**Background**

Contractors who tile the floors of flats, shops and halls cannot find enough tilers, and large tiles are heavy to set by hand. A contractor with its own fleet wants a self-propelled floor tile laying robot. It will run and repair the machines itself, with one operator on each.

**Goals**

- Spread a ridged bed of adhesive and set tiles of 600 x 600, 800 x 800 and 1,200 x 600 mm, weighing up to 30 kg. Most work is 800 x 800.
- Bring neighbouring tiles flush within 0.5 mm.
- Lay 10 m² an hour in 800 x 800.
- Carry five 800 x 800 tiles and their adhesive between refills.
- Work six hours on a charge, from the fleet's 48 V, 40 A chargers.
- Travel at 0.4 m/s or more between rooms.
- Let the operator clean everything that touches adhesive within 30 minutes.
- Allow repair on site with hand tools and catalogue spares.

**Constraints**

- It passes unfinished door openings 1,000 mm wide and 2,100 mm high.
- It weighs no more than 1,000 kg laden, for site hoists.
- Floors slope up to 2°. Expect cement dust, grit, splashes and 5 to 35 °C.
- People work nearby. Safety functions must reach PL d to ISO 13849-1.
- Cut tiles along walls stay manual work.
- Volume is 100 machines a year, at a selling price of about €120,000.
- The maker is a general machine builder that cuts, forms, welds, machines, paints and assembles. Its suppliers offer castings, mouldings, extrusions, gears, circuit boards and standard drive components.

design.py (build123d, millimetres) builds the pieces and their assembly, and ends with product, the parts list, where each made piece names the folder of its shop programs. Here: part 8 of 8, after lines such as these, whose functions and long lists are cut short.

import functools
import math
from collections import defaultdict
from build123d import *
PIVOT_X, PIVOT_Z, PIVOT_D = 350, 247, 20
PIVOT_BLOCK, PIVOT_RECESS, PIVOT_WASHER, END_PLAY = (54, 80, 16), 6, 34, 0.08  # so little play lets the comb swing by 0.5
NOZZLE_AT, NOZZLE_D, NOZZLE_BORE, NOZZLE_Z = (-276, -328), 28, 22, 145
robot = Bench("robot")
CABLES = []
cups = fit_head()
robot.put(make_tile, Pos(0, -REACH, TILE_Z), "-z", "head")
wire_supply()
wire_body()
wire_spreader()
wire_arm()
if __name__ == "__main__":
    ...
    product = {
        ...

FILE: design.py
        "carries": [{"on": ["Tile bearer-1", "Tile bearer-2"], "newtons": 1500}, {"on": ["Hopper-1"], "newtons": 750}, {"on": cups, "newtons": 300}],
        # Rails:  48 V, 125 A   battery (150 A inside) > its plug > main fuse > isolator > two contactors > drive fuses, all in 35 mm2; back by the minus bar
        #         48 V          drive fuses > a lead of its own to each drive: 25, 25, 16, 16, 50, 16, 16 and 25 A;   16 A > head hub
        #         48 V, 40 A    charge socket > fuse block > isolator
        #         24 V, 20 A    isolator > fuse block (15 A) > converter > branch breaker: computer 3 A, controller 2 A, network switch 1 A, safety controller 4 A,
        #                       output board 8 A, head hub 6 A, the drives' logic and brakes 6 A; 440 W with all on. It stays up through a safety stop, and so does EtherCAT.
        # Reset:  the safety controller closes the first contactor, then the precharge relay (22 ohm, 5 A) across the second. When the drives report 44 V it closes
        #         the second and drops the relay. It reads back all three mirror contacts.
        # Drives: 1-2 wheels (10 A, 30 A peak), 3-4 steering (6 A), 5 slew (19 A, 57 A peak) and lift (25 A, 70 A peak; both in 4 mm2, 14 across),
        #         6 reach (10 A) and sweep (6 A), 7 box lifts (3 A), 8 feed screw and stirrer (10 A). One hybrid cable takes the phases, encoder and
        #         brake of each motor. Yaw (6 A) and legs (3 A) have their own drives, on the head hub's 48 V and 24 V.
        # Data:   EtherCAT from the controller through the eight drives to the head hub, and on to yaw, legs and the two sensor boxes (height and edge
        #         sensors, the head's four receivers). Cameras > camera switch > computer. Controller, computer, lidar and antenna meet in the network switch.
        # Safety: stop buttons, bump strips, three scanners, wheel encoders, two lid switches, mortar pressure switch, three lift switches, slew switch
        #         and limit switch > safety controller > a ramp, then safe torque off in every drive and both contactor coils. The spreader's scanner watches the
        #         floor under and round the tile; from the creep switch down the tile enters its plane, its field shrinks to the band outside the tile, and the
        #         lift goes at creep speed. The safety controller also feeds the screw brake, which falls in when the lift motor loses its load (a broken belt),
        #         and the release valve's plus: only on the floor switch (tile 55 up or less), or on the store switch and the slew switch together.
        #         Without power the brakes of wheels, slew, lift, lift screw, reach, yaw, legs and box lifts fall in, and the check valves keep the vacuum.
        # Inputs: start button, vacuum switch, level switch, bed sensor and the spreader's receivers > controller.
        # Output board, switched by the controller: vacuum pump (2.5 A), vibrators (2.5 A), lamps (1 A), the release valve's minus, fans, beacon.
        "cables": CABLES,
        "spec": {
            "grams": 685000,
            "volts": 48,
            "watts": 1200,
            "run_hours": 6,
            "flows": [{"of": "mortar", "bar": 6, "in": [*NOZZLE_AT, NOZZLE_Z + 43], "out": [*NOZZLE_AT, NOZZLE_Z - 43], "bore": 20}],
        },
        "tolerances": {
            # The web between recess and back sets the pivot's end play
            **dict.fromkeys(("Pivot block", "Slotted pivot block"), {
                "general": "ISO 2768-mK",
                "datums": [[0, PIVOT_BLOCK[2], PIVOT_WASHER / 2], [0, (PIVOT_RECESS + PIVOT_BLOCK[2]) / 2, PIVOT_D / 2]],
                "features": [{"at": [0, PIVOT_RECESS, (PIVOT_D + PIVOT_WASHER) / 4], "place": 0.03}],
            }),
            # Each pair is aligned and screwed together, its dowel holes are reamed through both, and it is marked as a pair
            "together": [["Turntable", "Column foot"], ["Column back", "Lower bearing block"], ["Column cap", "Left column bar"], ["Column cap", "Right column bar"],
                         ["Column cap", "Brake bridge"], ["Carriage plate", "Lift nut arm"], ["Carriage plate", "Boom root"], ["Boom floor", "Reach mount"], ["Boom floor", "Reach end block"]],
        },
        "order": robot.steps,
        "show": [
            {"move": {"sweep": 580, "feed screw": 720, "stirrer": 360, "lift": 120}, "seconds": 1},
            {"move": {"roll": 400, "sweep": 0, "feed screw": 1440, "stirrer": 720, "slew": 20, "reach": -60, "yaw": -20}, "seconds": 1.2},
            {"move": {"slew": 0, "reach": 110, "yaw": 0, "lift": -300, "left box lift": 40, "right box lift": 40}, "seconds": 1},
            {"move": {"lift": -805, "leg 1": 6, "leg 2": 0, "leg 3": 3}, "seconds": 1.2},
            {"move": {"leg 1": 20, "leg 2": 20, "leg 3": 20}, "seconds": 0.6},
            {"move": {"lift": -400, "leg 1": 0, "leg 2": 0, "leg 3": 0, "steer 1": 90, "steer 2": -90, "steer 3": -90, "steer 4": 90}, "seconds": 1},
        ],
    }
